We sell science sets for children from about eight years and need a student microscope to go in them.
It will be used indoors and dry, at home and in classrooms, mostly without an adult at hand.

1. Volume: 50,000 a year.
2. Three powers: the lowest 70x or less, the highest 250x or more. The child changes them without taking anything off. Each must come to rest within 0.2 mm of the eyepiece's axis.
3. It takes standard glass slides, 76 x 26 x 1 mm. A slide is pressed down with 1 to 4 N in all, so that it stays put but can be nudged.
4. All three powers must focus. The full focus range takes no more than one and a half turns of a knob, and the setting stays when let go. No lens may reach the slide at the end of travel. The knob must survive 0.34 Nm against its end stops.
5. The eyepiece tilts from upright to 45 degrees back and stays at any angle when let go. Fully tilted and without cells, it must not tip over on a 10 degree slope.
6. Light comes from a window or from a built-in lamp that runs on AA cells. The lamp must go out by itself when daylight is chosen. The light can be cut down in at least five steps.
7. The cells can be reached only with a tool, and the cover's fastenings must stay on the cover.
8. Upright, it must take a hand leaning on the front of the stage with 30 N.
9. The base fits within 135 x 100 mm, and the height stays under 270 mm at any tilt. Mass is at most 0.5 kg without cells.

# The design

## What the child's hands do to it

Three loads set the structure.

- **A hand on the stage.** I take the 30 N at 4 mm behind the front edge. That is 75.5 mm ahead of the tilt pivot: 30 x 75.5 = 2,265 Nmm.
- **A forced focus knob.** 0.34 Nm on a pinion of 3 mm pitch radius puts 340 / 3 = 113 N on the teeth.
- **The tilting weight.** I estimate about 100 Nmm about the pivot at worst.

## Four choices that fix the layout

| Question | Chosen | Alternative | Why it loses |
|---|---|---|---|
| What moves to focus? | The tube | The stage | The slide's friction is about 6.6 N, so a 30 N hand would push the stage down |
| How do the powers change? | Turret on an axis leaning 17 degrees | Upright turret | The lean lifts the idle long lens 7.4 mm above its working height; upright, it would hang at working height over the slide |
| What holds the tilt? | Sprung friction | Clamp screw | The child must remember to tighten it |
| Where does the light come from? | One flip-over head, mirror on one side and lamp on the other | Fixed lamp and separate mirror | It needs two mounts and a switch that someone must turn off |

The head sweeps about 17 mm round a pivot 35.5 mm above the table, so it dips to about 18 mm. The base's deck is 23 mm high to cover the cells. The base is therefore a horseshoe with a 33 mm gap for the head and one cell in each leg.

## Reaching 300x with single lenses

The eyepiece has two plano-convex lenses of f = 28 mm, with their curved faces 15.1 mm apart. Its focal length is 28² / (56 − 15.1) = 19.2 mm, which gives 250 / 19.2 = 13x. The objectives are single acrylic lenses of about 4.4x, 11.3x and 22.8x. The totals are about 57x, 147x and 297x.

A 1 mm stop holds the strongest lens to an aperture of 0.13. It resolves about 0.55 / (2 x 0.13) = 2 µm, so beyond roughly 130x the image grows but shows no new detail. Whether that will do is still to be asked of the buyer.

## Focus that stops short of the glass

A 10-tooth pinion of module 0.6 moves the tube 18.8 mm a turn. The stroke is 19.5 mm. The rack's lugs meet the guide's floor at the bottom and the pinion's journal at the top. At the bottom the longest objective is still 1.0 mm above a 1 mm slide.

The body wraps a 60 degree dovetail. A forked leaf spring seats it with about 20 N, which also puts 20 N on each flank. With grease, the drag is 60 x 0.11 = 6.6 N, against a moving weight of less than 1 N.

## A tilt that needs no clamp

Four disc springs, squeezed 0.8 mm, press two nylon washers with 240 N. At a friction of 0.2 and a mean radius of 4.6 mm they hold 2 x 240 x 0.2 x 4.6 = 440 Nmm. Wear of 0.1 mm costs only about 30 N of the 240.

The nut locks on the bolt's shoulder, so nobody can overtighten it. One flat on the arm's heel, 16 mm from the pivot, meets the base both upright and at 45 degrees. Under the hand load it bears with 2,265 / 19.5 = 116 N.

## Lamp, cells and cover

Two cells in series give 3 V, which suits a white LED of 2.7 to 2.9 V. One cell would need a converter, and three would need another bay. A 10 ohm resistor limits a short to 3 / 10 = 0.3 A.

A plate on the head's mirror side touches a leaf on the yoke only when that side is down. Turning the mirror up breaks the circuit. The sole is the battery cover. Its three M3 screws are kept on it by retaining washers.

## Materials and tools at 50,000 a year

Every moulded, cast or stamped piece earns its own tool.

| Pieces | Material | Process | What it asks of the shape |
|---|---|---|---|
| Arm | Zinc, painted | Die cast, drilled, tapped | Draft; recessed flanks |
| Base, sole, guide, head shells, eyepiece parts, lens caps, aperture wheel | ABS | Moulded | Thin even walls; slides for cross holes |
| Body | ABS | Moulded, then drilled, reamed and tapped | Lies 1.2 degrees askew so the dovetail draws without taper |
| Stage, yoke | PBT with 30% glass | Moulded | Cored bosses; slides for the bracket and stem |
| Turret, objective barrels, knobs, collar | ABS, chromed | Moulded | Fits masked; turret bore reamed |
| Objective lenses | Acrylic | Moulded | Flat flange to sit on |
| Rack, pinion | Zinc | Die cast | Round roots on the pinion, 0.1 mm backlash |
| Tube | Aluminium 6063 | Turned from drawn tube | 19 mm outside, 16 mm bore |
| Bolt, nut, stud, pins, clip posts | C10C steel | Cold headed | Shoulders to tighten on |
| Stage clips, slide spring, contacts | Stainless and spring steel; mild steel, brass, bronze | Stamped | One thickness each |
| Detent and cell springs | Stainless and spring steel wire | Coiled | Closed ends |

An ABS arm of the same section would bend about 37 times as far (85 against 2.3 GPa), and its threads would be weaker.

Bought: cells, LED, resistor, eyepiece lenses, mirror, ball, washers, disc springs, inserts, standard screws, and the leads with their sleeve.

## Order of assembly

1. Fit the inserts, resistor and contacts to the base.
2. Set the arm between the cheeks with its washers, then the bolt, springs and nut.
3. Fit the wheel and clips to the stage, and screw the stage to the arm.
4. Screw on the yoke, pin the head in it and solder the leads, then screw on the guide.
5. Load the body with its spring, rack, detent, turret and objectives. Slide it on from above.
6. Push the pinion in from the side. It must follow the body, because its journal closes the way above the rack's lugs. Glue on the knobs.
7. Add the tube, collar and eyepiece, then the cells and the sole.

## Check against the brief

| Need | Verdict |
|---|---|
| 1 Volume | Met: every made piece has a process for 50,000 a year |
| 2 Powers | Met: about 57x to 297x, changed by turning the turret |
| 2 Within 0.2 mm of the axis | Missed at worst: 0.18 + 0.1 = 0.28 mm, until the eyepiece's spacer fits closer |
| 3 Slide pressure | To be tested: estimated 0.8 N a clip, 1.6 N in all |
| 4 All three powers focus | To be tested: estimated at 11.0, 16.3 and 17.9 mm down, of 18.5, so the strongest has only 0.6 mm to spare |
| 4 Focus range | Met: 19.5 / 18.8 = 1.04 turns; 1.0 mm left above the slide |
| 4 Setting stays | To be tested: 6.6 N of drag against less than 1 N |
| 4 Knob at 0.34 Nm | To be tested: teeth see 113 / (5 x 0.6 x 0.31) = 122 MPa; the glued knobs need proof |
| 5 Holds any tilt | To be tested: 440 against about 100 Nmm |
| 5 Slope of 10 degrees | To be tested: estimated to tip at 12 |
| 6 Light | Met: lamp goes out with the mirror up |
| 6 Five steps | Missed: the direct light a lens takes is at most 8 / 4.4 + 5 x (2 + 8 / 4.4) / 18 = 2.9 mm wide at the wheel, so of the six apertures, 1.5 to 5.5 mm, the three from 3.5 mm up cut nothing; the wheel needs graded grey filters |
| 7 Cells | Met: three captive screws |
| 8 30 N on the stage | To be tested: upper bracket screw pulls 30 x 64.5 / 23.5 = 82 N, or 24 MPa; the bracket needs a load test |
| 9 Size | Met: base 119 x 90 mm; 242 mm high at the worst tilt |
| 9 Mass | To be tested: estimated 0.37 kg |

Weak spots. Centring, fine focus and sun must be settled before release; the rest are for the buyer to accept, who hasn't answered yet:

- **Centring.** Held only by a heat-set insert and its thread, the turret's stud would leave a lens up to about 0.3 mm off the axis. Its shoulder therefore sits 2 mm deep in a tight bore in the body. The bore is reamed in the same clamping as the tube's thread, and the insert's hole is drilled on the bore's axis. The hot tool that sets the insert must be thinner than the bore and stay clear of it, or it would melt the fit. I allow 0.05 mm between bore and thread, 0.03 for the turret's play on the stud, 0.04 for the detent, 0.03 for the tube in its thread and 0.03 for centring each objective on a target while its cement sets: 0.18 mm at worst. The spacer that centres the eyepiece's lenses adds about 0.1 mm of play in its bore, which makes 0.28 mm. Spacer and bore need a closer fit, and before release all three lenses must be measured to rest within 0.2 mm.
- **Fine focus.** The strongest lens has about 0.033 mm of depth, which is 0.6 degrees of the knob. There is no fine drive, and it isn't shown that a child can focus at 297x without one: try it with children, and add one if they can't.
- **Refocusing.** The three lenses focus at different heights, so each change needs a turn of the knob.
- **Side push.** An estimated 3.4 N at the eyepiece, or 1.7 N with the tube fully up, rocks the body off its dovetail. It seats again when released.
- **Light touch on the tilt.** About (440 − 100) / 182 = 1.9 N at the eyepiece can move the arm where its weight helps.
- **Lamp.** With no driver, it dims as the cells run down.
- **Sun.** The mirror can send direct sunlight into a child's eye, and nothing in the model prevents it. A matt white reflector must replace it, or a safe filter be worked out.

design.py (build123d, millimetres) builds the pieces and their assembly, and ends with product, the parts list, where each made piece names the folder of its shop programs. Its other words: bodies: what moves as one, the first standing still; joins: how the copies of a body hold; joints: a tree, each at 0 in the pose drawn; holds_by: the pair that keeps a setting, or hand, or load; stops: copies that meet at the end of a range; couples: gears, screws, belts and cables; followers: pushed along until they touch; springs: their two ends; cables: drawn only; order: each copy with the way it comes from, and how far; show: about six seconds of the product at work; tube: a soft hose that may be pinched shut; bends: pressed aside as the other moves; yearly: how many are made in a year; spec: the ratings, loads, sizes and flows of such a product. Part 1 of 2:

FILE: design.py
"""Student microscope: tilting arm, rack focus, three objectives on a turret, flip-over mirror and lamp."""
from math import acos, asin, cos, degrees, pi, radians, sin, sqrt, tan

from build123d import *


LEAN, SWIVEL, FLIP = 10, 28, 33

# Mouldings and fastenings
WALL, PLAY, TIGHT, DRAFT = 2, 0.2, 0.03, 0.6
GLUE, FILM = 0.07, 0.03  # bond line of a cemented seat; grease between faces that a spring presses together
BARB = (0.3, 1.5)  # height and length of the barbs that hold a contact in plastic
WAVE_GAP = 0.7  # room for each spring washer
WAVE_H = 0.9  # all spring washers are drawn this high; their names give the free height
SCREW, SCREW_PITCH, SCREW_DRILL, SCREW_HOLE, TAP_DEPTH, DRILL_DEPTH = 2.5, 0.45, 2.05, 2.9, 6.8, 7.6  # M2.5 in the arm
M3, M3_PITCH, INSERT_D, INSERT_L, INSERT_BOSS = 3, 0.5, 4, 6, 7.4  # brass heat-set inserts at the size of their holes; their knurl is 4.4 across
STUD_D = 5  # studs that the turret and the wheel turn on
PILOT = {2.2: 1.7, 2.5: 2, 3: 2.4}  # holes for screws that form their own thread in plastic

# Base and sole
HEEL, WAIST, TOE = (-40, 18), (34, 43.5), (75.5, 37)
NOTCH_X, NOTCH_R, CORNER_R = 30, 16.5, 5
RIM_Z, SOLE_H, DECK_Z, SOLE_LIP = 10.5, 13.5, 23, 1.7
PIVOT_Z, CHEEK_R, CHEEK_X, CHEEK_Y = 52, 9.7, (-28, 11.5), 15.2
CROWN = (3, 146)  # start and sweep of the cheeks' round top
NUT_Y, NUT_D, NUT_H, PIN_HOLE_D, PIN_HOLE_R = 9.2, 12, 5, 1.6, 4.3
BOLT_D, BOLT_TIP_R, BOLT_THREAD = 5, 1.5, 6.6
SHANK_D, BOLT_HEAD_H, BOLT_SLOT, BOLT_PITCH, BOLT_RELIEF = 6, 2.4, (1.2, 1.2), 0.8, (4, 0.8)  # the nut locks on the shank's shoulder
PIVOT_WASHER, PAD_Y = (12, 6.4, 1.6), 7.2  # ISO 7089 M6 sizes; a nylon one bears on each cheek this far out
DISC, DISCS, STACK_H = (12.5, 6.2, 0.5), 4, 2.6  # DIN 2093 disc springs under the bolt's head
SHANK_L = 2 * NUT_Y + PIVOT_WASHER[2] + STACK_H
MAX_LEAN, STOP_R = 45, 16  # the arm's heel meets a hump this far from the pivot
SOLE_SCREWS, SOLE_SEAT, RETAINER = [(-30, 0), (67.8, -26.8), (67.8, 26.8)], 7.5, (6, M3, 0.5)  # captive screws

# Bays for two AA cells (IEC LR6, 14.5 x 50.5)
CELL_Y, CELL_Z, CELL_L, BAY_D, BAY_X, CRADLE_X = 26.8, 13, 50.3, 14.7, (3, 61), (19, 45)
CONTACT_T, CONTACT_W, CONTACT_H, CONTACT_TAG, SLOT_T = 0.4, 13.6, 12, 8, 1.3
TAG_W, TAG_HOLE = 4, 1.5
CONTACT_SIDE = [(TAG_W / 2, -CONTACT_TAG - 2, 1), (TAG_W / 2, -CONTACT_H / 2, 0.5), (CONTACT_W / 2, -CONTACT_H / 2, 1),
                (CONTACT_W / 2, 0, 0), (CONTACT_W / 2 + BARB[0], 0, 0), (CONTACT_W / 2, BARB[1], 0), (CONTACT_W / 2, CONTACT_H / 2, 1)]
CONTACT = CONTACT_SIDE + [(-x, y, r) for x, y, r in CONTACT_SIDE[::-1]]
BUTTON = (2.1, 1.2)  # diameter, height
GRIP_D, GRIP_Y = 0.8, 4.6
COIL_D, COIL_WIRE = 5.5, 0.5
COIL_L = BAY_X[1] - BAY_X[0] - CELL_L - 2 * CONTACT_T - BUTTON[1]
RESISTOR_X, RESISTOR_Z, RESISTOR_D, RESISTOR_L, RESISTOR_SPAN = 7.5, 18, 3.5, 9, 17

# Arm, from the pivot
ARM_W, WEB, FRONT, FOOT_Z, ARM_TOP = 13, 4.4, 11, -26, 111.5
AXIS_X, STAGE_Z, FOCUS_Z, STEM_Z = 41, 43, 101.5, -10
HEEL_LINE, PIVOT_HOLE = -STOP_R * sqrt(2), SHANK_D + 0.1
PAST = FRONT + 2  # the outline runs past the flat front
ARM_OUTLINE = [(3, ARM_TOP, 5), (-30.5, 42), (-19.5, HEEL_LINE + 19.5, 5), (HEEL_LINE - FOOT_Z, FOOT_Z, 3), (PAST, FOOT_Z, 0), (PAST, 33, 0), (3, 33, 3),
               (-0.5, 17.5, 5), (-10.5, 17.5, 5), (-14.5, 45), (0, 83, 4.5), (8.5, 77, 3), (PAST, 77, 0), (PAST, ARM_TOP, 0)]
ARM_RECESS = [(6, 107, 2), (-26, 42), (-15.5, -1.5, 9), (7, -24, 2), (7.5, 22, 2), (0, 14.2, 7), (-14, 14.2, 8), (-18, 45), (-2, 87, 6), (6, 82.5, 2)]
STAGE_SCREWS = (10, 26.5)
GUIDE_SCREWS = (86, 108)
ARM_CORES = [(26, 10, 6.5), (81.5, 4, 3.5), (108, 3.8, 6.5)]  # pockets in the front: place, height and depth
LEAD_Z, LEAD_HOLE, LEAD_SLOT, BUSH = -17, 3, (10, 4), (2.9, 2.4, 15.6)

# Stage for 76 x 26 slides (ISO 8037), from its hole
STAGE_X, STAGE_W, STAGE_H, BRACKET_W, BRACKET_T, BRACKET_H = (-30.5, 38.5), 59, 7, 14, 4.3, 40
WHEEL_X, WHEEL_D, WHEEL_Z, WHEEL_HUB, WINDOW_W = 18, 45, -2.4, 3.6, 27
WHEEL_H, WHEEL_RIBS = 4.5, 72
WHEEL_WASHER = (9, 3.2, 0.8)  # ISO 7093
RECESS = (11, 7.4)  # oval seats of the bracket's screws
APERTURES = (5.5, 4.5, 3.5, 2.5, 2, 1.5)
CLICK_R, CLICK_L, CLICK_DEPTH, CLICK_SLOPE = 1.2, 8, 0.45, 30  # three ridges under the stage drop into the wheel's V grooves
CLIP_X, CLIP_Y, POST_D, POST_BORE, POST_H = -23, 19.5, 6, 3.2, 3
CLIP_T, CLIP_W, CLIP_R, CLIP_HOLE = 0.4, 6, 1.6, 3.2
CLIP_PATH = [(-3.2, 0), (17, 0), (32, -POST_H - 0.15), (35.5, 1)]

# Focus, from the pinion's axis
GUIDE_D, GUIDE_W, GUIDE_Z, RAIL_X, RAIL_W, SLOT_W = 10, 18, (-29.5, 13.5), 9, 13.5, 5.4
SLIDE_X, SLIDE_Z = 14, (-11, 21.5)
FLANK, FLANK_X = 30, 8.4  # 60 degree dovetail: the flanks' lean and their outer end
SKEW = 2 * DRAFT  # the body lies askew in its mould, so that its dovetail draws without a taper
MODULE, TEETH, SHIFT, BACKLASH, TIP_R = 0.6, 10, 0.4, 0.1, 3.7
JOURNAL_D, SHAFT_D, SHAFT_FLATS = 7.6, 4.6, 3.4
DOWN, UP, LUG_X, LUG_W, LUG_H = 18.5, 1, (-0.6, 2.3), 9, 4
SEAT_X, POCKET_X, POCKET_W, RACK_SCREW_X, RACK_SCREW_Z, HOOK_X, HOOK_T = 9.3, 12.9, 9.6, 1.7, -8.3, 11.2, 1.2
FORK_T, FORK_R, FORK_W, FORK_ROOT = 0.5, 8, 9, 2.6  # a forked leaf on the rails' crests seats the slide on both flanks with 20 N
FORK_PATH = [(POCKET_X - FORK_T / 2, -5.7), (RAIL_X - 0.1, 4.5), (POCKET_X - FORK_T / 2, 19.2)]
PITCH_R = MODULE * TEETH / 2
ROOT_X = PITCH_R + (SHIFT + 1.25) * MODULE
LUG_Z, RACK_W = -JOURNAL_D / 2 - UP - LUG_H, SLOT_W - 2 * PLAY
KNOB_D, KNOB_H, KNOB_RIM, KNOB_RIBS = 22.5, 9.8, 6.5, 36

# Body, tube and eyepiece
TUBE_X = AXIS_X - FRONT - GUIDE_D / 2
NECK_D, NECK_Z, COLLAR_D, COLLAR_H = 20.5, 25, 23.5, 5.5
COLLAR_RIBS, TURRET_RIBS = (10, 4, 4.5), (15, 3, 4)  # groups, grooves in each, degrees between them
FLARE = [(0, 16, 20.5, 0), (0.1, 9.5, 20.8, 6), (0.9, 1.5, 23, 14), (2.9, -6.8, 27.5, 19), (6.3, -12.2, 34, 18.5)]  # offset, height, diameter, lean
FLARE_INSIDE = [(6.4, -12.9, 28.3, 18), (3.7, -7.2, 22.6, 19), (2.6, -3.2, 19.8, 17)]
GLARE_D, GLARE_Z = 5, -3  # a stop in the black body keeps stray light off the tube's wall
TUBE_D, TUBE_BORE, TUBE_L = 19, 16, 43
TUBE_THREAD, TUBE_PITCH, TUBE_THREAD_L, NECK_TAP, NECK_DRILL = 18, 0.75, 11, 7, 8.5
EYE_D, EYE_NECK_D, EYE_NECK_H, EYE_H, EYE_RIBS = 20, 18.5, 4.3, 7.5, 72
EYE_HOLE, STOP_D, STOP_H = 7, 8, 8.4  # the stop's edge lies in the eyepiece's focal plane
CRUSH_RIBS, CRUSH_D, CRUSH = 6, 1, 0.05  # ribs that hold the eyepiece: count, width, bite of each
EYE_SEAT, EYE_SEAT_L, EYE_LEAD, EYE_L, EYE_BORE, EYE_SHOULDER = 16.3, 6, 0.3, 22.6, 12.8, 5.8
GLASS_D, GLASS_R, GLASS_EDGE, SPACER_L, SPACER_BORE = 12.5, 14.5, 1, 17, (10, 10.4)  # 13x Ramsden pair

# Turret and objectives
NOSE_ANGLE, NOSE_R, NOSE_Z, TURRET_D, TURRET_H, TURRET_T = 17, 11, -18, 42, 5, 2.5
SEAT_DROP, BARREL_D, RING_D, RING_H = 4.5, 9, 11, 3.5
STUD_HEAD, STUD_SLOT, STUD_L, STUD_RELIEF = (9, 1.8), (0.8, 0.9), TURRET_T + WAVE_GAP, (2.3, 0.5)
STUD_SEAT = 2  # the stud's shoulder sits this deep in a tight bore in the body, which centres the turret
TURRET_BORE = STUD_D + 0.06  # reamed
STATIONS = (240, 0, 120)
BARREL_L = (8, 13.5, 15.5)
LENS_R = [(8, 80), (4, 20), (2.5, 4.5)]  # upper and lower radii of the 4.4x, 11x and 23x lenses
IRIS_D, IRIS_Z = (2, 1.6, 1), 3.8  # each barrel has the stop that its lens bears, this far above its tip
SPIGOT_D, SPIGOT_L = 6.5, 3
CAP_D, CAP_H, LENS_SEAT, LENS_D, LENS_T, LENS_FACE = 7.1, 1.5, 4.8, 4.7, 1.1, 3.6
BALL_D, BALL_R, BALL_ANGLE, BALL_Z = 3, 16, 160, 0.65  # the detent lies beside the working objective
TRACK_R, TRACK_DEPTH, RAMP = 1.6, 0.3, 40  # the ball runs in a close groove, which dips in a V at each station
DETENT_BORE, DETENT_DEPTH, DETENT_D, DETENT_WIRE = 3.05, 7, 2.8, 0.4  # the pocket guides the ball closely and leaves the coil free
DETENT_Z = BALL_Z + sqrt(BALL_D**2 - (DETENT_D - 2 * DETENT_WIRE) ** 2) / 2

# Yoke and lamp head, from the head's pivot
YOKE_Y, YOKE_T, YOKE_H, YOKE_X, YOKE_R = 18.5, 3, 6.5, (-23.5, 3.5), 16
CRANK, YOKE_DROP, STEM_D, BOSS_D, BOSS_X = 12, 6.5, 6.4, 10.5, (-25.5, -19.5)  # the fork droops from its stem
BRIDGE_W, BRIDGE_Z = 16, 12  # the band rises round the stem's boss
REACH = AXIS_X - FRONT  # the head's pivot lies on the tube's axis
SOCKET_DEPTH, KEY_W, KEY_R, MAX_SWIVEL = 2, 2.6, 4.5, 40
SHOULDER, SHOULDER_HEAD, SHOULDER_THREAD = (4, 12), (7, 1.8), 4.5  # DIN 923 M3 x 12, which the yoke swivels on
STEM_SEAT = SHOULDER[1] - REACH - SOCKET_DEPTH - WAVE_GAP
HEAD_D, HEAD_Z, SEAM_Z, HUB_D = 30, (-7.5, 9.5), 3, 4.8
PIN_D, PIN_HEAD, PIN_Y = 2, (3.7, 1.3), YOKE_Y + YOKE_T - 1
PIN_FLOOR, PIN_KNURL = 13.5, 4  # both pins are pressed home on the floors of their holes
LEAD_PIN, LEAD_PIN_HEAD, LEAD_MOUTH, LEAD_PIN_Y, FAR_HUB_D = (3, 1.6), (5, 1), 0.4, YOKE_Y + YOKE_T + WAVE_GAP, 5.8  # the lead passes through the far pin
MIRROR_D, MIRROR_T, MIRROR_Z = 26.4, 2, 6.3
LED_D, LED_Z, PEG_R, PEG_D, PEG_ANGLE = 5, 0.5, 7.6, 3.6, 28
PLATE_T, PLATE_Y, PLATE_TAIL, PLATE_NECK, WING_X, WING_Z = 0.5, -16, (-11.8, -9.8), 3, (-3, 6), (4, 7.5)
TAIL_W = 5  # the plate's tail is caught behind the cup's wall
PLATE_PATH = [(PLATE_TAIL[1], SEAM_Z - PLATE_T / 2), (PLATE_Y + PLATE_T / 2, SEAM_Z - PLATE_T / 2), (PLATE_Y + PLATE_T / 2, WING_Z[1])]
LEAF_T, LEAF_R, LEAF_SLOT, LEAF_STEP = 0.3, 0.6, 1.05, 1.9
LEAF_PATH = [(LEAF_T / 2 - YOKE_Y + step, z) for step, z in ((0, 11), (0, 1), (LEAF_STEP, -2.4), (LEAF_STEP, -8))]
TANG_X, TANG_TOP, TANG_BARB = (-1.2, 2.2), 10.5, 6.5
TANG = [[(x, TANG_BARB), (x + way * BARB[0], TANG_BARB), (x, TANG_BARB + BARB[1]), (x, TANG_TOP)] for x, way in zip(TANG_X, (-1, 1))]
BLADE = [(TANG_X[0], 5.2), (-5.5, 3), (-5.5, -7.5), (-0.8, -7.5), (-0.8, -3.4), (-3, -3.4), (-3, 2), (-1, 3), (TANG_X[1], 3)]
LEAF = [(*corner, 0.4) for corner in BLADE] + [(*corner, 0) for corner in TANG[1] + TANG[0][::-1]]
LEAF_GRIP, LEAF_TIP, LEAF_PIP = (0.5, 7.2), (-2.8, -5.6), (0.8, 0.75)

ON_FLOOR = (Align.CENTER, Align.CENTER, Align.MIN)
CUT, OVER = Mode.SUBTRACT, Rot(180, 0, 0)
NOSE = Pos(TUBE_X, 0, NOSE_Z) * Rot(0, -NOSE_ANGLE, 0) * Pos(NOSE_R, 0, 0)
SEATS = [Rot(0, 0, a) * Pos(-NOSE_R, 0, 0) * Rot(0, NOSE_ANGLE, 0) * Pos(0, 0, -SEAT_DROP) for a in STATIONS]
DETENT = Rot(0, 0, BALL_ANGLE) * Pos(BALL_R, 0, 0)
STEM, FORK = Pos(0, 0, YOKE_DROP), Rot(0, CRANK, 0)
CONTACTS = [Plane((x, y, CELL_Z), (0, way, 0), (way, 0, 0)).location for y in (-CELL_Y, CELL_Y) for x, way in zip(BAY_X, (1, -1))]


def slope(length, angle=DRAFT):
    return length * tan(radians(angle))


def polar(r, angle):
    return r * cos(radians(angle)), r * sin(radians(angle))


def sag(r, d):
    return r - sqrt(r * r - d * d / 4)


def along_x(x, y=0, z=0):
    return Plane((x, y, z), (0, 1, 0), (1, 0, 0)).location


def along_y(y, x=0, z=0, way=1):
    return Plane((x, y, z), (1, 0, 0), (0, way, 0)).location


def turned(*points, mode=Mode.ADD):
    """Revolves the outline (radius, height) about z."""
    with BuildSketch(Plane.XZ) as section:
        Polygon(*points, align=None)
    revolve(section.sketch, Axis.Z, mode=mode)


def post(place, d, h, taper=0, mode=Mode.ADD):
    """A round boss or hole that narrows by its draft; a negative height points down."""
    with Locations(place * Rot(180 * (h < 0), 0, 0)):
        if taper:
            Cone(d / 2, d / 2 - slope(abs(h), taper), abs(h), align=ON_FLOOR, mode=mode)
        else:
            Cylinder(d / 2, abs(h), align=ON_FLOOR, mode=mode)


def pad(place, a, b, h, taper=0, mode=Mode.ADD):
    """The same for a rectangle."""
    with BuildPart() as shape:
        with BuildSketch():
            Rectangle(a, b)
        extrude(amount=abs(h), taper=taper)
    add(place * Rot(180 * (h < 0), 0, 0) * shape.part, mode=mode)


def block(x, y, z, mode=Mode.ADD):
    """A box between two x, y and z; one number for y is a width about the middle."""
    y = y if isinstance(y, tuple) else (-y / 2, y / 2)
    with Locations((sum(x) / 2, sum(y) / 2, sum(z) / 2)):
        Box(abs(x[1] - x[0]), abs(y[1] - y[0]), abs(z[1] - z[0]), mode=mode)


def wedge(*levels, mode=Mode.ADD):
    """A loft between rectangles (height, from x, to x, width)."""
    loft([Face(Wire.make_polygon([(a, -w / 2, z), (b, -w / 2, z), (b, w / 2, z), (a, w / 2, z)])) for z, a, b, w in levels], ruled=True, mode=mode)


def flutes(d, z, h, width, angles, taper=1):
    """Grip grooves in a rim that is d across at z and narrows over h."""
    lean = taper if h < 0 else -taper
    with Locations(*[Rot(0, 0, a) * Pos(d / 2 + width / 5, 0, z) * Rot(0, lean, 0) * Pos(0, 0, h / 2) for a in angles]):
        Cylinder(width / 2, abs(h) + 0.2, mode=CUT)


def spaced(groups, each=1, step=0):
    return [360 * (g + 0.5) / groups + step * (k - (each - 1) / 2) for g in range(groups) for k in range(each)]


def strip(plane, path, t, r, width):
    """Sheet along the middle line path, bent to the inside radius r."""
    with BuildSketch(plane) as section:
        with BuildLine():
            FilletPolyline(*path, radius=r + t / 2)
        trace(line_width=t)
    extrude(section.sketch, width / 2, both=True)


def emboss(place, d, h, t):
    """A pip raised from the sheet whose underside lies at place."""
    post(place * Pos(0, 0, t), d + 2 * h, h, 45)
    post(place, d + 2 * h, h, 45, CUT)


def outline(*points):
    """A face through corners (x, y, radius), counter-clockwise; a point (x, y) between two corners bows that side into an arc."""
    with BuildSketch() as plan:
        with BuildLine():
            for a, b, c in zip(points, points[1:] + points[:1], points[2:] + points[:2]):
                if len(b) == 2:
                    ThreePointArc(a[:2], b, c[:2])
                elif len(a) == 3:
                    Line(a[:2], b[:2])
        make_face()
        for x, y, r in [corner for corner in points if any(corner[2:])]:
            fillet(plan.vertices().sort_by_distance((x, y))[0], r)
    return plan.sketch


def horseshoe(grow, z, h, taper, mode=Mode.ADD):
    """The base's outline, grown all round, as a drafted slab."""
    far = [(NOTCH_X, NOTCH_R, 0), (TOE[0], NOTCH_R, CORNER_R), (*TOE, CORNER_R), WAIST, (*HEEL, CORNER_R)]
    near = [(x, -y, *r) for x, y, *r in far[::-1]]
    with BuildPart() as slab:
        with BuildSketch():
            add(outline(*far, *near, (NOTCH_X - NOTCH_R, 0)))
            if grow:
                offset(amount=grow)
        extrude(amount=abs(h), taper=taper)
    add(Pos(0, 0, z) * Rot(180 * (h < 0), 0, 0) * slab.part, mode=mode)


def stand(inset):
    """The base as a solid: horseshoe, two cheeks and the hump between them, less inset all round."""
    gap, half, foot = PAD_Y + FILM + inset, CHEEK_Y - inset, DECK_Z - 5
    with BuildPart() as slot:
        hump, ramp = PIVOT_Z - STOP_R - inset, PIVOT_Z - (STOP_R + inset) * sqrt(2)
        pad(Pos(0, 0, PIVOT_Z + 20), 100, 2 * (gap + slope(20)), -60, DRAFT)
        with BuildSketch(Plane.XZ):
            Polygon((-60, 0), (ramp, 0), (ramp - hump, hump), (-60, hump), align=None)
        extrude(amount=20, both=True, mode=CUT)
    with BuildPart() as p:
        with BuildSketch(Plane.XZ):
            with BuildLine():
                crown = CenterArc((0, PIVOT_Z), CHEEK_R, *CROWN)
                Polyline(crown @ 1, (CHEEK_X[0] - 3, foot), (CHEEK_X[1], foot), crown @ 0)
            make_face()
            if inset:
                offset(amount=-inset, kind=Kind.INTERSECTION)
        extrude(amount=20, both=True)
        pad(Pos(0, 0, foot), 100, 2 * half, 50, 1.5, Mode.INTERSECT)
        if inset:  # the cheeks are hollow up to the pivot's bosses
            split(bisect_by=Plane(Pos(0, 0, PIVOT_Z - 1.5 - inset) * Rot(0, 16, 0)), keep=Keep.BOTTOM)
            post(along_y(-CHEEK_Y, z=PIVOT_Z), NUT_D + 0.6 + 2 * inset, 2 * CHEEK_Y, mode=CUT)
        else:
            fillet([e for e in p.edges() if abs(e.center().Y) > 10 and e.center().Z > DECK_Z], 1.2)
        add(slot.part, mode=CUT)
        land = 0 if inset else 2  # upright where the sole wraps it
        horseshoe(-inset, RIM_Z + land, DECK_Z - RIM_Z - land - inset, 4)
        if land:
            extrude(p.faces().sort_by(Axis.Z)[0], land)
        deck = max(p.faces().filter_by_position(Axis.Z, DECK_Z - inset - 0.01, DECK_Z - inset + 0.01), key=lambda f: f.area)
        fillet(deck.outer_wire().edges(), 1.4 - inset / 3)
    return p.part

def make_base():
    ceiling = DECK_Z - WALL / 2
    with BuildPart() as p:
        add(stand(0))
        add(stand(WALL), mode=CUT)
        for way in (-1, 1):
            post(along_y(way * NUT_Y, z=PIVOT_Z, way=way), NUT_D + 1.6, CHEEK_Y - NUT_Y, -2, CUT)
        post(along_y(-CHEEK_Y, z=PIVOT_Z), SHANK_D + PLAY, 2 * CHEEK_Y, mode=CUT)
        with BuildSketch(Pos(HEEL_LINE - LEAD_Z + 3, 0, DECK_Z)):  # the leads sink into this slot, clear of the arm's heel
            SlotOverall(*LEAD_SLOT)
        extrude(amount=PIVOT_Z - DECK_Z, mode=CUT)
        for x, y in SOLE_SCREWS:
            post(Pos(x, y, RIM_Z), INSERT_BOSS, ceiling - RIM_Z, -DRAFT)
            post(Pos(x, y, RIM_Z), INSERT_D + 0.05, 10, DRAFT, CUT)
        for place in CONTACTS:  # slotted holders
            hang = place * Rot(90, 0, 0) * Pos(0, SLOT_T / 2, 0)
            pad(hang * Pos(0, -0.2, CELL_Z - ceiling), 17.5, 4.2, ceiling - CELL_Z + 4, DRAFT)
            pad(hang * Pos(0, 0, 4), CONTACT_W + 0.1, SLOT_T + 0.05, -4 - CONTACT_H / 2, DRAFT, CUT)
            pad(hang * Pos(0, 1.5, 4), COIL_D + 1.5, 3, -4 - CONTACT_H / 2, DRAFT, CUT)
        for y in (-CELL_Y, CELL_Y):  # cradles
            for x in CRADLE_X:
                pad(Pos(x, y, ceiling), 1.4, 14, CELL_Z + 4 - ceiling, DRAFT)
                post(along_x(x - 1, y, CELL_Z), BAY_D, 2, mode=CUT)
        for y in (-RESISTOR_L / 4, RESISTOR_L / 4):  # the resistor's saddles
            pad(Pos(RESISTOR_X, y, ceiling), 4.8, 1.4, RESISTOR_Z + 0.8 - ceiling, DRAFT)
            post(along_y(y - 1, RESISTOR_X, RESISTOR_Z), RESISTOR_D + 2 * GLUE, 2, mode=CUT)
    return p.part


def make_sole():
    with BuildPart() as p:
        horseshoe(SOLE_LIP, SOLE_H, -SOLE_H, 6)
        fillet(p.edges().group_by(Axis.Z)[0], 1.5)
        horseshoe(PLAY, RIM_Z, SOLE_H, 0, CUT)
        horseshoe(-1.1, RIM_Z, WALL - RIM_Z, 3, CUT)
        for x, y in SOLE_SCREWS:
            post(Pos(x, y, 1), 10, RIM_Z - 1, 2)
            post(Pos(x, y, 0), 6.8, SOLE_SEAT, 2, CUT)
            post(Pos(x, y, SOLE_SEAT + WALL), RETAINER[0] + PLAY, WALL, mode=CUT)
            post(Pos(x, y, 0), 3.4, SOLE_H, mode=CUT)
        for y in (-CELL_Y, CELL_Y):  # ribs that keep the cells in their cradles
            for x in CRADLE_X:
                pad(Pos(x, y, 1), 1.4, 6, CELL_Z - BAY_D / 2 - 1, 1)
    return p.part


def make_cell_contact():
    with BuildPart() as p:
        extrude(outline(*CONTACT), CONTACT_T)
        post(Pos(0, -CONTACT_TAG), TAG_HOLE, CONTACT_T, mode=CUT)
        emboss(Pos(), *BUTTON, CONTACT_T)
        for x in (-GRIP_Y, GRIP_Y):
            emboss(Pos(x, 0), GRIP_D, SLOT_T - CONTACT_T, CONTACT_T)
    return p.part


def sleeve(d, bore, length):
    with BuildPart() as p:
        post(Pos(), d, length)
        post(Pos(), bore, length, mode=CUT)
    return p.part


def make_cell_spring():
    return sleeve(COIL_D, COIL_D - 2 * COIL_WIRE, COIL_L)  # the coil's envelope


def arm_casting():
    with BuildPart() as recess:
        extrude(outline(*ARM_RECESS), (ARM_W - WEB) / 2)
        draft(recess.faces() - recess.faces().filter_by(Plane.XY), Plane.XY, 12)
        fillet(recess.edges().group_by(Axis.Z)[-1], 0.8)
    with BuildPart() as half:
        extrude(outline(*ARM_OUTLINE), ARM_W / 2, taper=1.2)
        add(Pos(0, 0, ARM_W / 2) * recess.part.mirror(Plane.XY), mode=CUT)
        fillet([e for e in half.edges().group_by(Axis.Z)[-1] if e.center().X < PAST - 0.5], 1)
        post(Pos(0, 0, ARM_W / 2), PIVOT_WASHER[0] + 2.5, -ARM_W / 2, -4)  # boss with a pocket for the friction washer
        post(Pos(0, 0, PAD_Y - PIVOT_WASHER[2]), PIVOT_WASHER[0] + PLAY, WALL, -5, CUT)
        pad(Pos(5, 0, ARM_W / 2), 1.6, 3.6, -4.5, 2.5, CUT)  # cores out the boss
        post(Pos(0, 0, ARM_W / 2), PIVOT_HOLE - 0.5, -ARM_W / 2, 2.5, CUT)
        split(bisect_by=Plane.YZ.offset(FRONT), keep=Keep.BOTTOM)
    with BuildPart() as p:
        add(Plane.XZ * half.part)
        for z, height, depth in ARM_CORES:
            pad(along_x(FRONT, -3.6, z), 2.4, height, -depth, 2.5, CUT)
        mirror(about=Plane.XZ)
        post(along_x(FRONT, z=STEM_Z), STEM_D + PLAY, -SOCKET_DEPTH, mode=CUT)
        with BuildSketch(along_x(FRONT, z=STEM_Z)):  # the yoke's key swings in this sector
            for angle in (-MAX_SWIVEL, -MAX_SWIVEL / 2, 0, MAX_SWIVEL / 2, MAX_SWIVEL):
                Rectangle(KEY_W, 2 * KEY_R, rotation=angle, align=(Align.CENTER, Align.MIN))
            Circle(KEY_R + 2 * PLAY, mode=Mode.INTERSECT)
        extrude(amount=-SOCKET_DEPTH, mode=CUT)
    return p.part


def make_arm():
    with BuildPart() as p:
        add(arm_casting())
        post(along_y(-ARM_W), PIVOT_HOLE, 2 * ARM_W, mode=CUT)
        post(along_x(FRONT, z=LEAD_Z), LEAD_HOLE, -2 * FRONT, mode=CUT)
        for mouth in [along_x(FRONT, z=z) for z in STAGE_SCREWS + GUIDE_SCREWS]:
            post(mouth, SCREW, -TAP_DEPTH, mode=CUT)
            post(mouth, SCREW_DRILL, -DRILL_DEPTH, mode=CUT)
        post(along_x(FRONT - SOCKET_DEPTH, z=STEM_Z), M3, -TAP_DEPTH, mode=CUT)
        post(along_x(FRONT - SOCKET_DEPTH, z=STEM_Z), M3 - M3_PITCH, -DRILL_DEPTH, mode=CUT)
    return p.part


def shoulder_screw(thread, shoulder, head, slot, relief=None, tip=0):
    """Slotted, with its shoulder standing on z = 0; each size is a diameter and a length."""
    with BuildPart() as p:
        post(Pos(), thread[0], -thread[1])
        if tip:
            fillet(p.edges().sort_by(Axis.Z)[0], tip)
        if relief:
            add(OVER * sleeve(shoulder[0], *relief), mode=CUT)
        post(Pos(), *shoulder)
        post(Pos(0, 0, shoulder[1]), *head)
        chamfer(p.edges().sort_by(Axis.Z)[-1], 0.5)
        pad(Pos(0, 0, shoulder[1] + head[1]), 2 * head[0], slot[0], -slot[1], mode=CUT)
    return p.part


def make_pivot_bolt():
    return shoulder_screw((BOLT_D, BOLT_THREAD), (SHANK_D, SHANK_L), (NUT_D, BOLT_HEAD_H), BOLT_SLOT, BOLT_RELIEF, BOLT_TIP_R)


def make_pivot_spring():
    """Disc springs stacked back to back, drawn as one and a little higher than they sit."""
    (d, bore, t), step = DISC, (STACK_H + PLAY) / DISCS
    with BuildPart() as p:
        for k in range(DISCS):
            low, high = (bore / 2, d / 2) if k % 2 == 0 else (d / 2, bore / 2)
            z, top = k * step, (k + 1) * step + 0.03
            turned((low, z), (high, top - t), (high, top), (low, z + t))
    return p.part


def make_pivot_nut():
    with BuildPart() as p:
        post(Pos(), NUT_D, NUT_H)
        chamfer(p.edges().filter_by(GeomType.CIRCLE), 0.3)
        post(Pos(), BOLT_D, NUT_H, mode=CUT)
        for x in (-PIN_HOLE_R, PIN_HOLE_R):
            post(Pos(x, 0, 0), PIN_HOLE_D, NUT_H, mode=CUT)
    return p.part


def make_stage():
    back, middle, length = FRONT - AXIS_X, sum(STAGE_X) / 2, STAGE_X[1] - STAGE_X[0]
    with BuildPart() as p:
        for inset, mode in ((0, Mode.ADD), (WALL, CUT)):
            with BuildSketch(Pos(middle, 0, -STAGE_H)) as plan:
                Rectangle(length - 2 * inset, STAGE_W - 2 * inset)
                chamfer(plan.vertices(), 2.8 - inset / 2)
                fillet(plan.vertices(), 1)
            extrude(amount=STAGE_H - inset, taper=1, mode=mode)
        fillet(p.edges().group_by(Axis.Z)[-1], 0.6)
        block((STAGE_X[1] - 3, STAGE_X[1] + 1), WINDOW_W, (-STAGE_H, -WALL), CUT)  # window for the wheel's rim
        wedge((-WALL, back, back + BRACKET_T + 0.4, BRACKET_W + 0.8), (-BRACKET_H, back, back + BRACKET_T, BRACKET_W))
        for side in (-1, 1):  # gussets
            with BuildPart(mode=Mode.PRIVATE) as gusset:
                wedge((-WALL, back + 1, back + 18.5, 2), (-21, back + 1, back + 4, 1.6))
            add(Pos(0, side * (BRACKET_W / 2 - 0.6)) * gusset.part)
        for z in STAGE_SCREWS:
            with BuildSketch(along_x(back + WALL, z=z - STAGE_Z)):
                SlotOverall(*RECESS, rotation=90)
            extrude(amount=BRACKET_T, mode=CUT)
            post(along_x(back, z=z - STAGE_Z), SCREW_HOLE, WALL, mode=CUT)
        post(Pos(WHEEL_X, 0, -1), 10, WHEEL_Z + 1 + PLAY / 2)
        for angle in STATIONS:
            post(Pos(WHEEL_X, 0, WHEEL_Z - CLICK_DEPTH + CLICK_R / cos(radians(CLICK_SLOPE))) * Rot(0, 0, angle) * along_x(4), 2 * CLICK_R, CLICK_L - 4)
        stud_end = Pos(WHEEL_X, 0, WHEEL_Z - WHEEL_HUB - WAVE_GAP)
        post(stud_end, STUD_D, 5, -DRAFT)
        post(stud_end, PILOT[2.5], 5.7, DRAFT, CUT)
        for y in (-CLIP_Y, CLIP_Y):  # bosses for the clips' screws
            post(Pos(CLIP_X, y, -1), 6.4, 1 - STAGE_H, DRAFT)
            post(Pos(CLIP_X, y, -STAGE_H), PILOT[3], STAGE_H, DRAFT, CUT)
        post(Pos(), 8, -WALL, mode=CUT)  # light hole
    return p.part


def make_aperture_wheel():
    r, bore = WHEEL_D / 2, (STUD_D + 0.1 + PLAY) / 2
    with BuildPart() as p:
        turned((bore, 0), (r, 0), (r - 0.08, -WHEEL_H), (r - 1.4, -WHEEL_H), (r - 1.5, -1.6), (5, -1.6), (4.9, -WHEEL_HUB), (bore + 0.04, -WHEEL_HUB))
        flutes(WHEEL_D, 0, -WHEEL_H, 1.2, spaced(WHEEL_RIBS))
        for k, d in enumerate(APERTURES):
            station = Rot(0, 0, 360 * k / len(APERTURES))
            post(station * Pos(-WHEEL_X, 0), d, -WALL, mode=CUT)
            with BuildSketch(station * along_x(0, z=-CLICK_DEPTH)):
                Polygon((0, 0), polar(1, CLICK_SLOPE), polar(1, 180 - CLICK_SLOPE), align=None)
            extrude(amount=CLICK_L + 0.5, mode=CUT)
    return p.part


def make_stage_clip():
    (x0, _), (x1, _) = CLIP_PATH[0], CLIP_PATH[-1]
    with BuildPart() as p:
        strip(Plane.XZ, CLIP_PATH, CLIP_T, CLIP_R, CLIP_W)
        ends = [e for e in p.edges() if abs(e.length - CLIP_T) < 0.01 and min(abs(e.center().X - x) for x in (x0, x1)) < 0.01]
        fillet(ends, CLIP_W / 2 - 0.5)
        post(Pos(0, 0, -1), CLIP_HOLE, 2, mode=CUT)
    return p.part


def make_clip_post():
    return sleeve(POST_D, POST_BORE, POST_H)


def flank(x):
    """Half the dovetail's width at x."""
    return RAIL_W / 2 - slope(FLANK_X - x, FLANK)


def guide_room():
    """The way that the rack's lugs run in, down to their stop."""
    (back, front), floor, top = LUG_X, LUG_Z - DOWN, GUIDE_Z[1]
    grow = slope(top - floor)
    with BuildPart() as p:
        wedge((floor, back - 0.4, front + PLAY, LUG_W + 0.6), (top, back - 0.4 - grow, front + PLAY + grow, LUG_W + 0.6 + 2 * grow))
    return p.part


def make_guide():
    half, (low, top) = GUIDE_D / 2, GUIDE_Z
    side = [(-half, GUIDE_W / 2), (half - 0.1, GUIDE_W / 2), (half, flank(half)), (FLANK_X, RAIL_W / 2), (RAIL_X, RAIL_W / 2)]
    with BuildPart() as p:
        with BuildSketch(Pos(0, 0, low)):
            Polygon(*[(x, -y) for x, y in side], *side[::-1], align=None)
        extrude(amount=top - low)
        pad(Pos(-half, 0, low) * Rot(0, -DRAFT, 0), 40, 40, -2, mode=CUT)
        add(guide_room(), mode=CUT)
        pad(along_x(LUG_X[0], z=low), SLOT_W - 0.1, 100, 2 * RAIL_X, -DRAFT, CUT)
        pad(along_x(-half), LUG_W + 2, JOURNAL_D + 0.6, half, 2, CUT)  # window for the pinion
        post(along_y(0), JOURNAL_D + PLAY, GUIDE_W, mode=CUT)
        post(along_y(0), SHAFT_D + PLAY, -GUIDE_W, mode=CUT)
        for z in GUIDE_SCREWS:
            post(along_x(-half, z=z - FOCUS_Z), SCREW_HOLE, WALL, 1.5, CUT)
            post(along_x(WALL - half, z=z - FOCUS_Z), 5.2, 2.5, mode=CUT)
    return p.part


def pinion_section(z, inset):
    """Involute teeth with round roots, thinner by inset all round."""
    base_r, root_r, tip_r = PITCH_R * cos(radians(20)), ROOT_X - 2.5 * MODULE - inset, TIP_R - inset
    involute = lambda r: degrees(tan(acos(base_r / r)) - acos(base_r / r))
    half = 90 / TEETH + degrees(slope(SHIFT * MODULE, 20) / PITCH_R - inset / base_r) + involute(PITCH_R)
    curve = [polar(r, half - involute(r)) for r in (base_r, PITCH_R, (PITCH_R + tip_r) / 2, tip_r)]
    with BuildSketch(Pos(0, 0, z)) as section:
        with BuildLine():
            for k in range(TEETH):
                left, right = ([Vector(x, way * y).rotate(Axis.Z, 360 * k / TEETH) for x, y in curve] for way in (1, -1))
                Spline(*left)
                Spline(*right)
                RadiusArc(left[-1], right[-1], tip_r)
                ThreePointArc(left[0], polar(root_r, 360 * (k + 0.5) / TEETH), right[0].rotate(Axis.Z, 360 / TEETH))
        make_face()
    return section.sketch


def knob_seat(grow):
    """An end of the pinion's shaft, with two flats that carry the knob's torque."""
    with BuildPart() as p:
        post(Pos(), SHAFT_D + 2 * grow, KNOB_H - WALL, DRAFT)
        pad(Pos(), SHAFT_FLATS + 2 * grow, 2 * SHAFT_D, KNOB_H, DRAFT, Mode.INTERSECT)
    return p.part


def make_pinion():
    """Teeth, journals and shaft in one piece."""
    face, end = SLOT_W / 2, GUIDE_W / 2 + PLAY
    with BuildPart() as p:
        loft([pinion_section(z, BACKLASH / 4 + slope(face - z)) for z in (face, -RACK_W / 2)], ruled=True)
        post(Pos(0, 0, face), JOURNAL_D, end - face, DRAFT)
        post(Pos(0, 0, -end), SHAFT_D, end, -DRAFT)
        for place in (Pos(0, 0, end), Pos(0, 0, -end) * OVER):
            add(place * knob_seat(0))
    return p.part


def make_rack():
    top, pitch, depth = SLIDE_Z[1], pi * MODULE, 2.25 * MODULE
    with BuildPart() as p:
        block((ROOT_X, SEAT_X), RACK_W, (SLIDE_Z[0] - 3, top))
        block((RACK_SCREW_X, ROOT_X), RACK_W, (SLIDE_Z[0], LUG_Z + LUG_H))
        block(LUG_X, LUG_W, (LUG_Z, LUG_Z + LUG_H))  # its ends meet the pinion's journal and the guide's floor
        pad(along_x(RACK_SCREW_X, z=RACK_SCREW_Z - 1), 4.2, 6.2, -3, -2, CUT)
        with BuildSketch(Plane.XZ):
            with Locations(*[(ROOT_X, (k + 0.5) * pitch) for k in range(-2, int(top / pitch))]):
                Trapezoid((pitch - BACKLASH) / 2 + slope(2.5 * MODULE, 20), depth, 70, rotation=90, align=(Align.CENTER, Align.MIN))
        extrude(amount=RACK_W / 2, both=True)
        block((SEAT_X, HOOK_X), RACK_W, (top - 5, top - WALL - PLAY))  # hook
        block((HOOK_X, HOOK_X + HOOK_T), RACK_W, (top - 5, top - PLAY))
        pad(along_x(SEAT_X, z=7.3), 2.2, 16.5, -3.4, 1, CUT)
        post(along_x(RACK_SCREW_X, z=RACK_SCREW_Z), 2.4, RAIL_X, mode=CUT)
    return p.part


def make_slide_spring():
    (x0, z0), (x1, z1), _ = FORK_PATH
    with BuildPart() as p:
        strip(Plane.XZ, FORK_PATH, FORK_T, FORK_R, FORK_W)
        pad(Plane((x0, 0, z0), (0, 1, 0), (x1 - x0, 0, z1 - z0)).location * Pos(0, 0, FORK_ROOT), RACK_W + PLAY, 30, 30, mode=CUT)
    return p.part


def make_knob():
    r, skirt = KNOB_D / 2, KNOB_H - KNOB_RIM
    rings = [(7.5 - k * 0.375, KNOB_H - 0.3 - 0.08 * (k % 2)) for k in range(21)]
    with BuildPart() as p:
        turned((0, 0), (4.5, 0), (4.6, KNOB_H - 2.2), (r - 2.1, KNOB_H - 2.2), (r - 2, skirt), (r, skirt), (r - 0.1, KNOB_H - 1.3),
               (r - 0.6, KNOB_H - 0.5), (r - 1.6, KNOB_H), (8.8, KNOB_H), (8.4, KNOB_H - 0.6), (7.9, KNOB_H - 0.6), *rings)
        flutes(KNOB_D, skirt, KNOB_RIM, 1.5, spaced(KNOB_RIBS))
        add(knob_seat(GLUE), mode=CUT)
    return p.part


def nose_boss(mouth, d, depth):
    """Leaves a boss round a hole that is drilled at the turret's angle; the boss stands along the core's way out."""
    shift = slope(depth, NOSE_ANGLE - SKEW)
    with BuildSketch(Pos(mouth.position) * Rot(0, -SKEW, 0) * Pos(-shift / 2, 0, -3)) as plan:
        SlotOverall(d + shift, d)
    extrude(plan.sketch, 25, taper=-DRAFT, mode=CUT)


def flare_room():
    """The hollow under the flare, with bosses for the turret's insert and its detent."""
    with BuildPart() as p:
        with BuildSketch(NOSE * Pos(-1.3, 0, 0)):
            Circle(TURRET_D / 2 - 3.8)
        for x, z, d, lean in FLARE_INSIDE:
            with BuildSketch(Pos(TUBE_X + x, 0, z) * Rot(0, -lean, 0)):
                Circle(d / 2)
        loft(ruled=True)
        post(Pos(TUBE_X, 0, GLARE_Z - 1.5), TUBE_BORE + 1.2, 10, -SKEW - DRAFT, CUT)
        nose_boss(NOSE, INSERT_BOSS, STUD_SEAT + INSERT_L)
        nose_boss(NOSE * DETENT, BALL_D + 2.4, DETENT_DEPTH)
        post(Pos(NOSE.position) * Rot(0, -SKEW, 0) * Pos(-1.2, 0, -1), 2.1, 13, DRAFT)
    return p.part

def dovetail():
    """The two undercut corners of the slide's channel; only their flanks bear, and the rest has draft."""
    (low, top), face, sections = SLIDE_Z, GUIDE_D / 2, []
    for z in (top + 1, low - 1):
        edge, floor = FLANK_X + 0.3 + slope(top - z) / slope(1, FLANK), SEAT_X + PLAY + slope(top - z, SKEW + DRAFT)
        corners = [(face, POCKET_W / 2 - 0.3), (face, flank(face) + FILM), (edge, flank(edge) + FILM), (floor, flank(edge) + FILM), (floor, POCKET_W / 2 - 0.3)]
        sections.append(Face(Wire.make_polygon([(x, y, z) for x, y in corners])))
    with BuildPart() as p:
        loft(sections, ruled=True)
        mirror(about=Plane.XZ)
    return p.part


def body_channel():
    """The middle of the slide's channel, and in its floor a pocket for the spring, with the rack's screw boss."""
    (low, top), boss, taper = SLIDE_Z, along_x(SEAT_X, z=RACK_SCREW_Z), SKEW + DRAFT
    with BuildPart() as p:
        pad(along_x(SEAT_X, z=(low + top) / 2), POCKET_W, top - low - 2 * WALL, POCKET_X - SEAT_X, taper)
        post(boss, 4.6, 4, -taper, CUT)
        post(boss, PILOT[2.2] + 0.15, 5.5, taper)
        block((GUIDE_D / 2, SEAT_X), POCKET_W, SLIDE_Z)
    return p.part


def body_bores():
    """The light's way through the body, and the window for the rack's hook."""
    with BuildPart() as p:
        post(Pos(TUBE_X, 0, NECK_Z), TUBE_BORE + 0.2, GLARE_Z - NECK_Z, SKEW + DRAFT)
        post(Pos(TUBE_X, 0, GLARE_Z - WALL), GLARE_D - 0.4, WALL + 1, -20)
        post(Pos(TUBE_X - 3.5, 4.9, GLARE_Z + 0.5) * Rot(0, -SKEW, 0), 2.2, -7.5, DRAFT)  # cores out the detent's boss
        block((HOOK_X - PLAY / 2, HOOK_X + HOOK_T + PLAY), RACK_W + PLAY, (SLIDE_Z[1] - WALL - 0.1, NECK_Z))
    return p.part


def body_moulding():
    (low, top), face = SLIDE_Z, GUIDE_D / 2 + PLAY
    with BuildPart() as p:
        for x, z, d, lean in [(0, NECK_Z, NECK_D, 0), *FLARE]:
            with BuildSketch(Pos(TUBE_X + x, 0, z) * Rot(0, -lean, 180)):
                Circle(d / 2)
        with BuildSketch(NOSE * Pos(0, 0, 1.2) * Rot(0, 0, 180)):
            Circle(TURRET_D / 2 - 0.5)
        loft()
        post(NOSE * Rot(0, 0, 180), TURRET_D - 1, 1.2)
        for way in (-1, 1):  # the slide, and the web that ties it to the neck
            pad(along_y(0, SLIDE_X / 2, (low + top) / 2, way), SLIDE_X, top - low, GUIDE_W / 2, 1)
            pad(along_y(0, SLIDE_X, (low + top) / 2, way), 8, top - low, 4.5, 1)
            post(along_y(way * GUIDE_W / 2, 9.5, top - 3.5, way), 4.4, -0.15, mode=CUT)  # ejector mark
        split(bisect_by=Plane.YZ.offset(face))
        for hollow in (body_channel(), dovetail(), flare_room(), body_bores()):
            add(hollow, mode=CUT)
    return p.part


def make_body():
    with BuildPart() as p:
        add(body_moulding())
        post(Pos(TUBE_X, 0, NECK_Z), TUBE_THREAD - TUBE_PITCH, -NECK_DRILL, mode=CUT)
        post(Pos(TUBE_X, 0, NECK_Z - NECK_DRILL), TUBE_THREAD - TUBE_PITCH, -1, 59, CUT)
        post(Pos(TUBE_X, 0, NECK_Z), TUBE_THREAD, -NECK_TAP, mode=CUT)
        post(NOSE, STUD_D - TIGHT, STUD_SEAT, mode=CUT)  # reamed
        post(NOSE, INSERT_D, STUD_SEAT + INSERT_L + 1, mode=CUT)
        post(NOSE * Pos(0, 0, STUD_SEAT + INSERT_L + 1), INSERT_D, 1.1, 59, CUT)
        post(NOSE * DETENT, DETENT_BORE, DETENT_DEPTH, mode=CUT)
    return p.part


def make_collar():
    with BuildPart() as p:
        post(Pos(), COLLAR_D, COLLAR_H, 1)
        chamfer(p.edges().sort_by(Axis.Z)[-1], 0.4)
        flutes(COLLAR_D, 0, COLLAR_H, 0.7, spaced(*COLLAR_RIBS))
        post(Pos(0, 0, COLLAR_H), TUBE_THREAD + 0.1, -COLLAR_H, -DRAFT, CUT)  # the tube's shoulder clamps it on the neck
    return p.part


def make_tube():
    r, thread, bore, seat = TUBE_D / 2, TUBE_THREAD / 2, TUBE_BORE / 2, EYE_SEAT / 2
    with BuildPart() as p:
        turned((bore, -TUBE_THREAD_L), (thread - 0.5, -TUBE_THREAD_L), (thread, 0.5 - TUBE_THREAD_L), (thread, -2 * TUBE_PITCH), (thread - 0.5, -2 * TUBE_PITCH),
               (thread - 0.5, 0), (r, 0), (r, TUBE_L), (seat + EYE_LEAD, TUBE_L), (seat, TUBE_L - EYE_LEAD), (seat, TUBE_L - EYE_SEAT_L), (bore, TUBE_L - EYE_SEAT_L - 0.5))
    return p.part


def make_eyepiece():
    seat, bore, hole, neck, rim = (EYE_SEAT - PLAY) / 2, EYE_BORE / 2, EYE_HOLE / 2, EYE_NECK_D / 2, EYE_D / 2
    with BuildPart() as p:
        turned((hole, EYE_SHOULDER), (bore, EYE_SHOULDER), (bore + slope(EYE_L + EYE_SHOULDER), -EYE_L), (seat - 0.4, -EYE_L), (seat - 0.15, -5), (seat - 0.05, -4), (seat, 0),
               (neck - 0.1, 0), (neck, EYE_NECK_H), (rim, EYE_NECK_H), (rim - 0.05, EYE_H - 0.6), (rim - 0.6, EYE_H), (hole + 1, EYE_H), (hole, EYE_H - 0.8))
        for angle in spaced(CRUSH_RIBS):
            rib = Pos(*polar(EYE_SEAT / 2 + CRUSH - CRUSH_D / 2, angle), -2.5)
            post(rib, CRUSH_D, 2.5, -DRAFT)
            post(rib, CRUSH_D, -1.2, 15)
        flutes(EYE_D, EYE_NECK_H, EYE_H - EYE_NECK_H, 0.7, spaced(EYE_RIBS))
    return p.part


def make_eye_lens():
    """Plano-convex glass, flat side on z = 0."""
    with BuildPart() as p:
        with Locations((0, 0, GLASS_EDGE + sag(GLASS_R, GLASS_D) - GLASS_R)):
            Sphere(GLASS_R)
        post(Pos(), GLASS_D, GLASS_R, mode=Mode.INTERSECT)
    return p.part


def make_lens_spacer():
    with BuildPart() as p:
        turned((SPACER_BORE[1] / 2, 0), (EYE_BORE / 2 + 0.1, 0), (EYE_BORE / 2 - 0.1, SPACER_L), (SPACER_BORE[0] / 2, SPACER_L))
    return p.part


RISE = [GLASS_EDGE + sag(GLASS_R, GLASS_D) - sag(GLASS_R, d) for d in SPACER_BORE]
SPACER_Z = EYE_SHOULDER - RISE[0] - SPACER_L
FIELD_Z = SPACER_Z - RISE[1]


def make_field_stop():
    r, h = EYE_BORE / 2 + slope(EYE_SHOULDER - FIELD_Z) - GLUE, STOP_H
    with BuildPart() as p:
        turned((r - 1.2, 0), (r, 0), (r + slope(h), -h), (STOP_D / 2, -h), (STOP_D / 2, 1.2 - h), (r - 1.3, 1.2 - h))
    return p.part


def turret_moulding():
    r = TURRET_D / 2
    with BuildPart() as boss:
        post(Pos(-NOSE_R - slope(SEAT_DROP, NOSE_ANGLE), 0, -1), RING_D + 1, -8, 2)
        pad(SEATS[1], 20, 20, -8, mode=CUT)
    with BuildPart() as notch:
        post(DETENT * Pos(0, 0, BALL_Z + (TRACK_R - BALL_D / 2) / cos(radians(RAMP))) * Rot(RAMP - 90, 0, 0) * Pos(0, 0, -2), 2 * TRACK_R, 4)
        split(bisect_by=Plane(DETENT * Rot(-90, 0, 0)))
        mirror(about=Plane(DETENT * Rot(-90, 0, 0)))
    with BuildPart() as p:
        turned((0, 0), (r, 0), (r - 0.08, 0.4 - TURRET_H), (r - 0.5, -TURRET_H), (r - 1.7, -TURRET_H), (r - 1.9, -TURRET_T), (0, -TURRET_T))
        flutes(TURRET_D, 0, -TURRET_H, 1.1, spaced(*TURRET_RIBS))
        with PolarLocations(0, len(STATIONS)):
            add(boss.part)
            add(notch.part, mode=CUT)
        with Locations((0, 0, TRACK_R - TRACK_DEPTH)):
            Torus(BALL_R, TRACK_R, mode=CUT)
        post(Pos(), STUD_D - 0.5, -TURRET_H, mode=CUT)
        for angle in STATIONS:
            post(Pos(*polar(-NOSE_R - slope(SEAT_DROP / 2, NOSE_ANGLE), angle)), SPIGOT_D - 2.2, -8, 1, CUT)
    return p.part


def make_turret():
    with BuildPart() as p:
        add(turret_moulding())
        post(Pos(), TURRET_BORE, -TURRET_H, mode=CUT)
        for seat in SEATS:
            post(seat, SPIGOT_D, 2 * SEAT_DROP, mode=CUT)
    return p.part


def make_turret_stud():
    return shoulder_screw((M3, INSERT_L), (STUD_D, STUD_SEAT + STUD_L), STUD_HEAD, STUD_SLOT, STUD_RELIEF)


def objective(length, iris_d):
    """One core forms the lens's seat and the stop, so that they run true; the inside stays black."""
    r, spigot, bore = BARREL_D / 2, SPIGOT_D / 2 - GLUE, SPIGOT_D / 2 - 1.1
    inside = [(CAP_D / 2, 0), (CAP_D / 2, CAP_H), (LENS_SEAT / 2, CAP_H), (LENS_SEAT / 2, CAP_H + LENS_T), (LENS_FACE / 2, CAP_H + LENS_T), (LENS_FACE / 2 - 0.3, IRIS_Z - 0.3),
              (iris_d / 2, IRIS_Z), (iris_d / 2, IRIS_Z + 0.6), (bore - slope(length), IRIS_Z + 1.2)]
    with BuildPart() as p:
        turned((bore, SPIGOT_L), (spigot, SPIGOT_L), (spigot, 0), (RING_D / 2, 0), (RING_D / 2 - 0.06, -RING_H), (r + slope(length - RING_H), -RING_H),
               (r, 0.3 - length), (r - 0.3, -length), *[(x, z - length) for x, z in inside])
        flutes(RING_D, 0, -RING_H, 0.9, spaced(24))
    return p.part


def make_low_objective():
    return objective(BARREL_L[0], IRIS_D[0])


def make_middle_objective():
    return objective(BARREL_L[1], IRIS_D[1])


def make_high_objective():
    return objective(BARREL_L[2], IRIS_D[2])


def lens(upper, lower):
    """Biconvex, in a flat flange."""
    r, top, bottom = LENS_FACE / 2, (0, LENS_T + sag(upper, LENS_FACE)), (0, -sag(lower, LENS_FACE))
    with BuildPart() as p:
        with BuildSketch(Plane.XZ):
            with BuildLine():
                RadiusArc(top, (r, LENS_T), upper)
                Polyline((r, LENS_T), (LENS_D / 2, LENS_T), (LENS_D / 2, 0), (r, 0))
                RadiusArc((r, 0), bottom, lower)
                Line(bottom, top)
            make_face()
        revolve()
    return p.part


def make_low_lens():
    return lens(*LENS_R[0])


def make_middle_lens():
    return lens(*LENS_R[1])


def make_high_lens():
    return lens(*LENS_R[2])


def make_lens_cap():
    r = CAP_D / 2 - GLUE
    with BuildPart() as p:
        turned((1.3, 0), (r, 0), (r, CAP_H), (LENS_FACE / 2, CAP_H), (1.3, CAP_H - 0.5))
    return p.part


def make_detent_spring():
    return sleeve(DETENT_D, DETENT_D - 2 * DETENT_WIRE, DETENT_DEPTH - DETENT_Z)  # the coil's envelope


def yoke_plan(inset):
    with BuildSketch() as plan:
        RectangleRounded(-2 * (YOKE_X[0] + inset), 2 * (YOKE_Y + YOKE_T - inset), YOKE_R - inset)
    return plan.sketch
